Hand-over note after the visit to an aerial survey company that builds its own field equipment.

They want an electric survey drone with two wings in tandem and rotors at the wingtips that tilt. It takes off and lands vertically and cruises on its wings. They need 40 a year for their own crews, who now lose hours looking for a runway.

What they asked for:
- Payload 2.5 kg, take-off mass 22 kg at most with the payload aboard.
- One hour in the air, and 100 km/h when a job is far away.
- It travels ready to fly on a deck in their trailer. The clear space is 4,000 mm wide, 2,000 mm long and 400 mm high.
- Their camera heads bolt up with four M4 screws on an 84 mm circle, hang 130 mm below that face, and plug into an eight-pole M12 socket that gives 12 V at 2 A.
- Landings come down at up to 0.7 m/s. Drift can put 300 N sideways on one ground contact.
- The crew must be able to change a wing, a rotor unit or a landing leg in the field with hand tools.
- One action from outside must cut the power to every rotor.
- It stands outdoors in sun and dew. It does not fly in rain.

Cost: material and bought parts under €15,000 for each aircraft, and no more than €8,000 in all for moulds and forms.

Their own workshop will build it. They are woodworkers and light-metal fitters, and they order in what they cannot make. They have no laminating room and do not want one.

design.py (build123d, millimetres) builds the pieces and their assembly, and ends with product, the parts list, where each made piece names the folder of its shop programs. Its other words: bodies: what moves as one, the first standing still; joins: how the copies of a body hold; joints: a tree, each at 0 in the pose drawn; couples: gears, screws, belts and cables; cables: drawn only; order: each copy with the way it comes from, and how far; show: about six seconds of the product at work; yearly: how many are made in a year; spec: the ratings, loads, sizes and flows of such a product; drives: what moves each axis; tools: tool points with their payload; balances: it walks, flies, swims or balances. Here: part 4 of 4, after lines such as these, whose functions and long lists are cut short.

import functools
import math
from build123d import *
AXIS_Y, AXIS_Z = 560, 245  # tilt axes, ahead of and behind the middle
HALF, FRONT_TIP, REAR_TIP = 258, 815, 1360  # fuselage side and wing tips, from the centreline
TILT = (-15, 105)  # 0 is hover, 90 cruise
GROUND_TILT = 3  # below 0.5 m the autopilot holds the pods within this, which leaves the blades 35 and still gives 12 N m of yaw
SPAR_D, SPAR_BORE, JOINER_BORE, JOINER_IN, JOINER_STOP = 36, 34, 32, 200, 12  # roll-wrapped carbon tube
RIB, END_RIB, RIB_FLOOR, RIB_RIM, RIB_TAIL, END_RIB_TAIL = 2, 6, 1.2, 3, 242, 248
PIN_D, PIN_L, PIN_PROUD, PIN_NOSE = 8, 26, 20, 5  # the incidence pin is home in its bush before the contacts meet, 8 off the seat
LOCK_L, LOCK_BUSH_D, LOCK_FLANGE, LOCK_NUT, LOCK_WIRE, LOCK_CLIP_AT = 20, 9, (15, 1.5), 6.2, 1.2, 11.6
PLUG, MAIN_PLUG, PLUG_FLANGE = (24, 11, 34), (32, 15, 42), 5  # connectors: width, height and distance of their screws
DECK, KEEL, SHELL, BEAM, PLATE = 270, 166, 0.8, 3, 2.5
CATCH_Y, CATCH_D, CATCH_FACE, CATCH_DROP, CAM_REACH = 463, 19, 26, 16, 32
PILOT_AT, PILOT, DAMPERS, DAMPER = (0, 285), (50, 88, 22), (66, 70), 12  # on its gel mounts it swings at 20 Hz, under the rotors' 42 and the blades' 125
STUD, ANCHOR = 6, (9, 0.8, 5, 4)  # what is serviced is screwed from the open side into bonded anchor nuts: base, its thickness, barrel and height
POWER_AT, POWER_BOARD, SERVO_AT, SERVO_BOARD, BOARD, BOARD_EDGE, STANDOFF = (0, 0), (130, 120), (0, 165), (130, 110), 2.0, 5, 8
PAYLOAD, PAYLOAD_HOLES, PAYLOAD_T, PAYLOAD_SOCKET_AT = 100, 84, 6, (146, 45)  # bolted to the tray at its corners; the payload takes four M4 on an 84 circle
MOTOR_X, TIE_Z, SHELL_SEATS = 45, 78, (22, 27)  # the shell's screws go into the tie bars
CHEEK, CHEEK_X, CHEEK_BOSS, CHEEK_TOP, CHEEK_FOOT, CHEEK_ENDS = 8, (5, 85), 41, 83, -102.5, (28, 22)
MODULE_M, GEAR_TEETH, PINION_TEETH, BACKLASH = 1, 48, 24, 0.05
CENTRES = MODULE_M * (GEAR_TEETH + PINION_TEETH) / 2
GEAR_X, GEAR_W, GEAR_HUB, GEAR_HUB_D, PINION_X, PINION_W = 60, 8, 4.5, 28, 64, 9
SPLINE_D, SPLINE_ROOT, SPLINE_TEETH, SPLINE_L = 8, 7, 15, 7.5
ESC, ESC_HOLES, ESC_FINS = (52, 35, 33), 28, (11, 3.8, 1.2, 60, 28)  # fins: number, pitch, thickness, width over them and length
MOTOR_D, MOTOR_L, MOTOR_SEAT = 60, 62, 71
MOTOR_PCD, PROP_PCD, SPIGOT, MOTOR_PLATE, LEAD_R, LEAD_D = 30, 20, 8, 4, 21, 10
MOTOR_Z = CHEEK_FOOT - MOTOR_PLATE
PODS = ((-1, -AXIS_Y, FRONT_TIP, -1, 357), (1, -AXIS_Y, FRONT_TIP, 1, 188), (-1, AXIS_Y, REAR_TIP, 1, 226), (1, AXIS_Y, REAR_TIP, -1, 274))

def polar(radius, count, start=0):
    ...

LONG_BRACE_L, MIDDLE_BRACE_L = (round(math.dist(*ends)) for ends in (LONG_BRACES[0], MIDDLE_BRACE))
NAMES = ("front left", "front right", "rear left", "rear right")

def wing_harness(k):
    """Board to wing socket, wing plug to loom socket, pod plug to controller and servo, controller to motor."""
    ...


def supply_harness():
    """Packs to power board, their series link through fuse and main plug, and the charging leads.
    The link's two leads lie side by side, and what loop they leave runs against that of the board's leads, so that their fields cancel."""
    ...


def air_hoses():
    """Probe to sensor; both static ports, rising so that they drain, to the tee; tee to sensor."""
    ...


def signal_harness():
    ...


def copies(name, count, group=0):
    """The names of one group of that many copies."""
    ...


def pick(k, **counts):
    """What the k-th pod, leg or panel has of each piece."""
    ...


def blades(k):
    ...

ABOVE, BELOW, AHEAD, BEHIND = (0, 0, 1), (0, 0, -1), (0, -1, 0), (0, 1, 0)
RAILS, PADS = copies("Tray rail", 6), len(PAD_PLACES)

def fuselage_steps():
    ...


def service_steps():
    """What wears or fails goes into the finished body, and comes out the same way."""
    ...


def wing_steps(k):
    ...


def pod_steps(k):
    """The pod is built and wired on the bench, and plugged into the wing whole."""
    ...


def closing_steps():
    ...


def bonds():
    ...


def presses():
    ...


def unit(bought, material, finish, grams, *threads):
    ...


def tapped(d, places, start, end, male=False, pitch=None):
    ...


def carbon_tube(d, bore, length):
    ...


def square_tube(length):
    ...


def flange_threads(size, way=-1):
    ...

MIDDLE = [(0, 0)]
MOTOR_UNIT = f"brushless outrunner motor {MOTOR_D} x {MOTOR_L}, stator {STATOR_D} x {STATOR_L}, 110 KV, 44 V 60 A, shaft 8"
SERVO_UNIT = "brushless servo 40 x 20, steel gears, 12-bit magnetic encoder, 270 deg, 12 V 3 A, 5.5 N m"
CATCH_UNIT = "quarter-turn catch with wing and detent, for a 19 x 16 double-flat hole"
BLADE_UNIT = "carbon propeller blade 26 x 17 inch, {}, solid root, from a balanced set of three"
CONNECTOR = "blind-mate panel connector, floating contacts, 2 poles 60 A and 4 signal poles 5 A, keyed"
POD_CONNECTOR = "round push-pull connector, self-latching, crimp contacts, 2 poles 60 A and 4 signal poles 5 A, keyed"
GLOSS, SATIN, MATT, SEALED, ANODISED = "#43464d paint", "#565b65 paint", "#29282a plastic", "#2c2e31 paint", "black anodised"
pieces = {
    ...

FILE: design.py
    "Key": unit("parallel key DIN6885 A 3 x 3 x 10, steel C45", "steel C45", "bright steel", 0.66),
    "Shim": unit("shim ring 20 x 28 x 0.5, steel, DIN 988", "steel", "steel", 1.2),
    "Circlip": unit("shaft circlip DIN 471 20 x 1.2, groove 19 x 1.3", "spring steel", "blackened spring steel", 1.3) | {"flexible": True},
    "Pinion washer": unit("penny washer 3.2 x 12 x 1, stainless", "stainless steel", "stainless steel", 0.8),
    "Standoff": unit("male-female hexagon standoff M3 x 8 + 6, 5.5 across flats, brass", "brass", "brass", 1.8, *tapped(3, MIDDLE, 0, -STUD, male=True), *tapped(3, MIDDLE, STANDOFF, 2)),
    "Payload post": unit("hexagon standoff M4 x 15, female-female, 7 across flats, brass", "brass", "brass", 4, *tapped(4, MIDDLE, 0, 7.5), *tapped(4, MIDDLE, 15, 7.5)),
    "Wing lock": unit("hexagon bolt M5 x 20 with drilled end, stainless A2-70", "stainless steel", "stainless steel", 4.2, *tapped(5, MIDDLE, 0, -LOCK_L, male=True)),
    "Lock bush": unit("flanged spacer bush 5.5 x 9 x 4.5, flange 15, stainless", "stainless steel", "stainless steel", 2.8),
    "Lock clip": unit("R-clip 1.2 mm, for a 5 mm pin, stainless", "stainless spring steel", "stainless steel", 0.4) | {"flexible": True},
    "Wing pin": unit(f"bullet-nose dowel pin {PIN_D} m6 x {PIN_L}, stainless", "stainless steel", "stainless steel", 9.5),
    "Pin bush": unit("flanged plain bush 8 x 10 x 4, flange 15, dry brass", "brass", "brass", 1.7),
    "Long brace": square_tube(LONG_BRACE_L),
    "Middle brace": square_tube(MIDDLE_BRACE_L),
    "Blade CCW": unit(BLADE_UNIT.format("counter-clockwise"), "carbon fibre and epoxy", "#3c3e42 plastic", 42),
    "Blade CW": unit(BLADE_UNIT.format("clockwise"), "carbon fibre and epoxy", "#3c3e42 plastic", 42),
    "Sleeve": carbon_tube(SPAR_D, SPAR_BORE, 2 * HALF),
    "Joiner": carbon_tube(SPAR_BORE, JOINER_BORE, 2 * (HALF + JOINER_IN)),
    "Front spar": carbon_tube(SPAR_D, SPAR_BORE, round(FRONT_TIP - HALF - RIB_FLOOR)),
    "Rear spar": carbon_tube(SPAR_D, SPAR_BORE, round(REAR_TIP - HALF - RIB_FLOOR)),
    "Motor base": unit(MOTOR_UNIT, "aluminium 7075", ANODISED, 55, *tapped(4, polar(MOTOR_PCD / 2, 4), 0, 6)),
    "Motor windings": unit(MOTOR_UNIT, "copper on silicon steel", "copper", 310),
    "Motor bearing": unit(MOTOR_UNIT, "bearing steel", "steel", 4),
    "Motor bell": unit(MOTOR_UNIT, "aluminium and steel", ANODISED, 203, *tapped(3, polar(PROP_PCD / 2, 4, 45), MOTOR_SEAT, MOTOR_SEAT - 8)),
    "Servo case": unit(SERVO_UNIT, "aluminium", "gold anodised", 76),
    "Servo output": unit(SERVO_UNIT, "steel", "steel", 6, *tapped(3, MIDDLE, PINION_X + PINION_W - CHEEK_X[1] - SPLINE_L, PINION_X + PINION_W - CHEEK_X[1] + 0.5)),
    "Controller": unit("brushless speed controller 60 V 80 A with capacitors, opto-isolated pulse input, finned case", "aluminium", ANODISED, 85, *tapped(3, polar(ESC_HOLES / 2, 2), 0, 6)),
    "Battery pack": unit("semi-solid lithium battery pack 6S 22.2 V 33 Ah 10C (330 A), with protection board, balancer, charging lead and thermistor", "lithium polymer cells", "#27406b plastic", 3000),
    "Battery strap": unit("hook-and-loop battery strap 25 wide", "nylon webbing", "red plastic", 9) | {"flexible": True},
    "Autopilot": unit("autopilot 5 V 3 W with gyroscopes, accelerometers, barometer and compass", "aluminium", "orange plastic", 75),
    "Damper": unit("silicone gel mount 10 x 12 M3, stud and tapped hole, 0.3 N/mm, for 15 to 30 g", "silicone gel", "blue rubber", 2.2,
                   *tapped(3, MIDDLE, 0, -STUD, male=True), *tapped(3, MIDDLE, DAMPER, DAMPER - 4.5)),
    "Compass": unit("remote three-axis compass 5 V 0.1 W", "ABS", "black plastic", 5),
    "Modem": unit("radio modem 5.8 GHz with video input, 12 V 8 W", "aluminium", "aluminium", 120),
    "Receiver": unit("control receiver 5 V 0.3 W", "ABS", "black plastic", 14),
    "GNSS receiver": unit("satellite receiver 5 V 0.5 W", "ABS", "black plastic", 18),
    "GNSS antenna": unit("flat adhesive GNSS antenna 58 x 30", "ABS", "#3a3d44 plastic", 12),
    "Airspeed sensor": unit("air data sensor 5 V: airspeed and barometric height, pitot and static ports", "ABS", "black plastic", 10),
    "Pitot tube": unit("pitot tube 5 x 85 with hose nipple", "aluminium", "aluminium", 4),
    "Static port": unit("flush static port 5 with hose nipple", "aluminium", ANODISED, 0.4),
    "Hose tee": unit("hose tee with three nipples 2", "PA6", "black plastic", 0.6),
    "Camera": unit("flight camera 14 x 14, 5 V 0.5 W", "ABS", "black plastic", 4),
    "Antenna": unit("stub antenna 5.8 GHz, SMA bulkhead", "ABS", "black plastic", 9, *tapped(6.35, MIDDLE, 0, 9, True, 0.706)),
    "Antenna nut": unit("SMA panel nut 1/4-36", "brass", "brass", 0.5, *tapped(6.35, MIDDLE, 0, 2, pitch=0.706)),
    "Arming switch": unit("miniature latching push switch 30 V 1 A, M6 bush", "nickel-plated brass", "nickel", 5, *tapped(6, MIDDLE, 0, 8, True, 0.75)),
    "Switch nut": unit("panel nut M6 x 0.75", "brass", "nickel", 0.5, *tapped(6, MIDDLE, 0, 2, pitch=0.75)),
    "Wing socket": unit(CONNECTOR + ", socket", "PA6-GF30 V0", "black plastic", 12),
    "Wing plug": unit(CONNECTOR + ", plug", "PA6-GF30 V0", "black plastic", 10, *flange_threads(PLUG, 1)),
    "Pod plug": unit(POD_CONNECTOR + ", plug for a 19 bore", "PA6-GF30 V0", "black plastic", 8),
    "Loom socket": unit(POD_CONNECTOR + ", cable socket", "PA6-GF30 V0", "black plastic", 10),
    "Main socket": unit("panel socket, 2 poles 10 mm, 60 V 300 A", "PA6-GF30 V0", "black plastic", 30, *flange_threads(MAIN_PLUG)),
    "Main plug": unit("anti-spark loop plug, 2 poles 10 mm, 60 V 300 A", "PA6-GF30 V0", "black plastic", 30),
    "Main fuse": unit("bolt-down MEGA fuse 70 V 250 A in a covered holder", "PA6-GF30 V0", "black plastic", 70),
    "Charge fuse": unit("two-pole covered holder with two blade fuses 58 V 20 A", "PA6-GF30 V0", "black plastic", 16),
    "Payload socket": unit("M12 panel socket, 8 poles 2 A, keyed, IP67", "nickel-plated brass", "nickel", 9, *tapped(12, MIDDLE, 0, 10, True, 1)),
    "Payload nut": unit("panel nut M12 x 1", "brass", "nickel", 1.3, *tapped(12, MIDDLE, 0, 2.5, pitch=1)),
    "Charging socket": unit("panel socket, 4 shrouded poles 30 A and 4 signal poles, keyed", "PA6-GF30 V0", "black plastic", 12, *flange_threads(PLUG)),
    "Dust cap": unit("dust cap for the charging socket", "silicone rubber", "black rubber", 2),
    "Catch body": unit(CATCH_UNIT, "PA6-GF30", "black plastic", 6, *tapped(CATCH_D, MIDDLE, 0, 0.5 - CATCH_DROP, True, 1)),
    "Catch bolt": unit(CATCH_UNIT, "PA6-GF30", "black plastic", 4, *tapped(4, MIDDLE, -CATCH_DROP - 1.9, 7 - CATCH_DROP)),
    "Catch nut": unit("panel nut M19 x 1", "PA6-GF30", "black plastic", 1, *tapped(CATCH_D, MIDDLE, 0, 3, pitch=1)),
    "Catch cam": unit("flat cam 32 x 2 for a quarter-turn catch, square 6", "stainless steel", "stainless steel", 7),
    "Foot": unit("buffer ferrule 19 x 36 for a 15 tube, 50 Shore A, with a bonded washer", "rubber", "black rubber", 9),
    "Pull tab": unit("self-adhesive pull tab 20 wide", "nylon webbing", "black plastic", 0.3) | {"flexible": True},
    "Grommet": unit("rubber cable grommet with one collar, for a 10 hole", "rubber", "black rubber", 0.3),
    "Axle grommet": unit("rubber cable grommet with one collar, for a 14 hole", "rubber", "black rubber", 0.4),
    "Hatch pad": unit("self-adhesive mushroom fastener tape, low profile, 20 x 10", "polypropylene", "black plastic", 0.2),
}

bodies = {"frame": [], "hatch": ["Hatch skin-1", "Hatch core-1", "Hatch liner-1", "Pull tab-1", *copies("Hatch pad", PADS, 1), *copies("Catch block", 2), *copies("Catch body", 2), *copies("Catch nut", 2)]}
bodies |= {f"{where} catch": pick(k, Catch_bolt=1, Catch_cam=1, Cam_screw=1) for k, where in enumerate(("front", "rear"))}
joints = [{"name": "hatch", "type": "slide", "on": "frame", "moves": "hatch", "at": [0, 0, DECK], "axis": [0, 0, 1], "range": [0, 120], "comes_out": True, "holds_by": "hand"}]
joints += [{"name": f"{where} catch", "type": "hinge", "on": "hatch", "moves": f"{where} catch", "at": [0, end * CATCH_Y, DECK], "axis": [0, 0, 1], "range": [0, 90],
            "holds_by": pick(k, Catch_body=1, Catch_bolt=1)} for k, (where, end) in enumerate((("front", -1), ("rear", 1)))]
couples, drives = [], []
for k, (name, (side, y, tip, *_)) in enumerate(zip(NAMES, PODS)):
    bodies[f"{name} pod"] = pick(k, Cheek=2, Tie_bar=2, Tie_screw=8, Bearing_outer_ring=2, Stop_pin=1, Servo_case=1, Servo_screw=4, Controller=1, Controller_screw=2,
                                 Motor_plate=1, Grommet=3, Plate_screw=4, Motor_base=1, Motor_windings=1, Motor_bearing=2, Motor_screw=4, Pod_shell_A=1, Pod_shell_B=1, Fin=1,
                                 Fin_pin=1, Upper_shell_screw=2, Lower_shell_screw=2)
    bodies[f"{name} pinion"] = pick(k, Servo_output=1, Pinion=1, Pinion_washer=1, Pinion_screw=1)
    bodies[f"{name} rotor"] = pick(k, Motor_bell=1, Hub=1, Hub_screw=4, Clamp_plate=1, Blade_screw=6) + blades(k)
    joints += [
        {"name": f"{name} tilt", "type": "hinge", "on": "frame", "moves": f"{name} pod", "at": [side * (tip + MOTOR_X), y, AXIS_Z], "axis": [1, 0, 0], "range": list(TILT)},
        {"name": f"{name} servo", "type": "hinge", "on": f"{name} pod", "moves": f"{name} pinion", "at": [side * (tip + PINION_X), y, AXIS_Z + CENTRES], "axis": [1, 0, 0]},
        {"name": f"{name} rotor", "type": "hinge", "on": f"{name} pod", "moves": f"{name} rotor", "at": [side * (tip + MOTOR_X), y, AXIS_Z + MOTOR_Z], "axis": [0, 0, 1]},
    ]
    # The servo's 5.5 N m are doubled by the greased gears. The motor gives 0.087 N m for each ampere, and carries 33 A for good (21 kPa in its air gap).
    # A rotor lifts 54 N at 2500 rpm and 2.2 N m, and 100 N at 3450 rpm and 4 N m; 100 km/h takes 3900 rpm
    couples.append({"follows": f"{name} servo", "drive": f"{name} tilt", "ratio": GEAR_TEETH / PINION_TEETH, "between": pick(k, Pinion=1, Fixed_gear=1)})
    drives += [{"joint": f"{name} tilt", "by": pick(k, Servo_case=1, Servo_output=1), "rated": 4, "peak": 10, "speed": 180},
               {"joint": f"{name} rotor", "by": pick(k, Motor_base=1, Motor_bell=1), "rated": 2.9, "peak": 5, "speed": 25200}]


def flight(turns, tilts, seconds):
    """The rotors run on to so many turns while the pods go to those angles."""
    move = {f"{name} rotor": 360 * turns * pod[3] for name, pod in zip(NAMES, PODS)} | {f"{name} tilt": tilt for name, tilt in zip(NAMES, tilts)}
    return {"move": move, "seconds": seconds, "steady": True}


product = {
    "name": "Tandem-wing VTOL drone with tilting wingtip pods",
    "yearly": 40,
    "pieces": pieces,
    "bodies": bodies,
    # Glue is epoxy, but removable tape under gaskets, pads, pull tab, nose cover, camera, satellite antenna, hose tee and the four small modules
    # Feet, grommets, plugs and dust cap are pushed on by hand and held by their own spring or latch, and the inserts are set hot, not pressed
    "joins": bonds() + presses() + [[*pick(k, Lock_clip=1, Wing_lock=1), "clamp"] for k in range(4)],
    "joints": joints,
    "couples": couples,
    "drives": drives,
    "balances": True,
    # Mount and drives are sized for 2.5 kg, that is 23.3 kg: the front rotors, which carry more, then hover at 62 N and 2.5 N m, 87 % of their rating
    "tools": [{"on": "Payload plate-1", "at": [0, 0, KEEL - PAYLOAD_T], "payload_kg": 2.5}],
    # 44.4 V, 75 A in hover, and 240 A with all rotors at their peak on packs sagged to 40 V: two 330 A packs in series, on 4 AWG, through the 250 A fuse
    #   and the 300 A main plug, which cuts every drive, to the power board's shunt. From there each wing has a 60 A fuse and a twisted 12 AWG silicone pair (21 A in hover, 60 A peak),
    #   through the root connector, the pod plug and the hollow axle to the 80 A controller; three 10 AWG leads go on to the motor (29 A in hover, 57 A peak).
    # 22.2 V 16 A, twice, for charging: each pack's lead has a 20 A fuse in both poles, next to the pack, and takes its thermistor to the charging socket.
    # The servo board is fed through a 15 A fuse, and each of its converters has a 2 A fuse of its own:
    #   12 V 5 A, four times: one for each tilt servo (3 A stall), in the grey wing lead, which carries the servo and throttle pulses too.
    #     The thin lead in each pod takes the throttle pulse on to the controller's opto-coupler, so no motor current returns through it.
    #     Each encoder is inside its servo; the rotors are sensorless and brake electrically.
    #   12 V 3 A: modem, which feeds the camera and both antennas. 12 V 2 A: payload socket, whose data lead goes to the autopilot.
    #   5 V 3 A: autopilot, which feeds and reads receiver, satellite receiver, remote compass (which gives the heading), air data sensor and arming switch.
    # 5 V 3 A from the power board, with a fuse and a lead of its own: the autopilot's second supply.
    # Signal leads are multicore and carry their own return; antenna leads are coaxial. The clear ones are the pitot and the static hoses: speed and height come from them.
    # The two 5 V outlets are three-way, the 12 V ones two-way or four-way, so the autopilot's leads fit no 12 V outlet.
    # Leads end in keyed plugs, and are laced into looms that are tied at each bulkhead's window; those to the autopilot and the wing sockets have slack.
    # The plugs at boards and units, the ties and the twist are left out
    "cables": supply_harness() + signal_harness() + air_hoses() + [cable for k in range(4) for cable in wing_harness(k)],
    # The straps lie open until the packs are in
    "order": fuselage_steps() + service_steps() + [step for k in range(4) for step in wing_steps(k) + pod_steps(k)] + closing_steps(),
    "show": [{"move": {"front catch": 90, "rear catch": 90}, "seconds": 0.4}, flight(2, (0, 0, 0, 0), 0.8), flight(4, (GROUND_TILT, -GROUND_TILT) * 2, 0.8), flight(8, (90, 90, 90, 90), 1.6),
             flight(10, (100, 80, 100, 80), 0.8), flight(12, (90, 90, 90, 90), 0.8), flight(16, (0, 0, 0, 0), 1.6)],
    "spec": {"grams": 22000, "size": [3520, None, 360], "volts": 44.4, "watts": 1100, "run_hours": 1,
             "loads": [{"on": "Hub-3", "newtons": 100, "way": list(ABOVE)}, {"joint": "rear left tilt", "newton_metres": 10},  # full thrust, and the servo's stall
                       {"on": "Foot-1", "newtons": 600, "way": list(ABOVE)}, {"on": "Foot-2", "newtons": 300, "way": [1, 0, 0]},  # a landing at 0.7 m/s, and one with drift
                       {"on": "Payload plate-1", "newtons": 75, "way": list(BELOW)}, {"on": "Battery tray-1", "newtons": 180, "way": list(BELOW)},  # payload and packs at 3 g
                       {"on": "Battery chock-1", "newtons": 180, "way": list(AHEAD)}]},
}
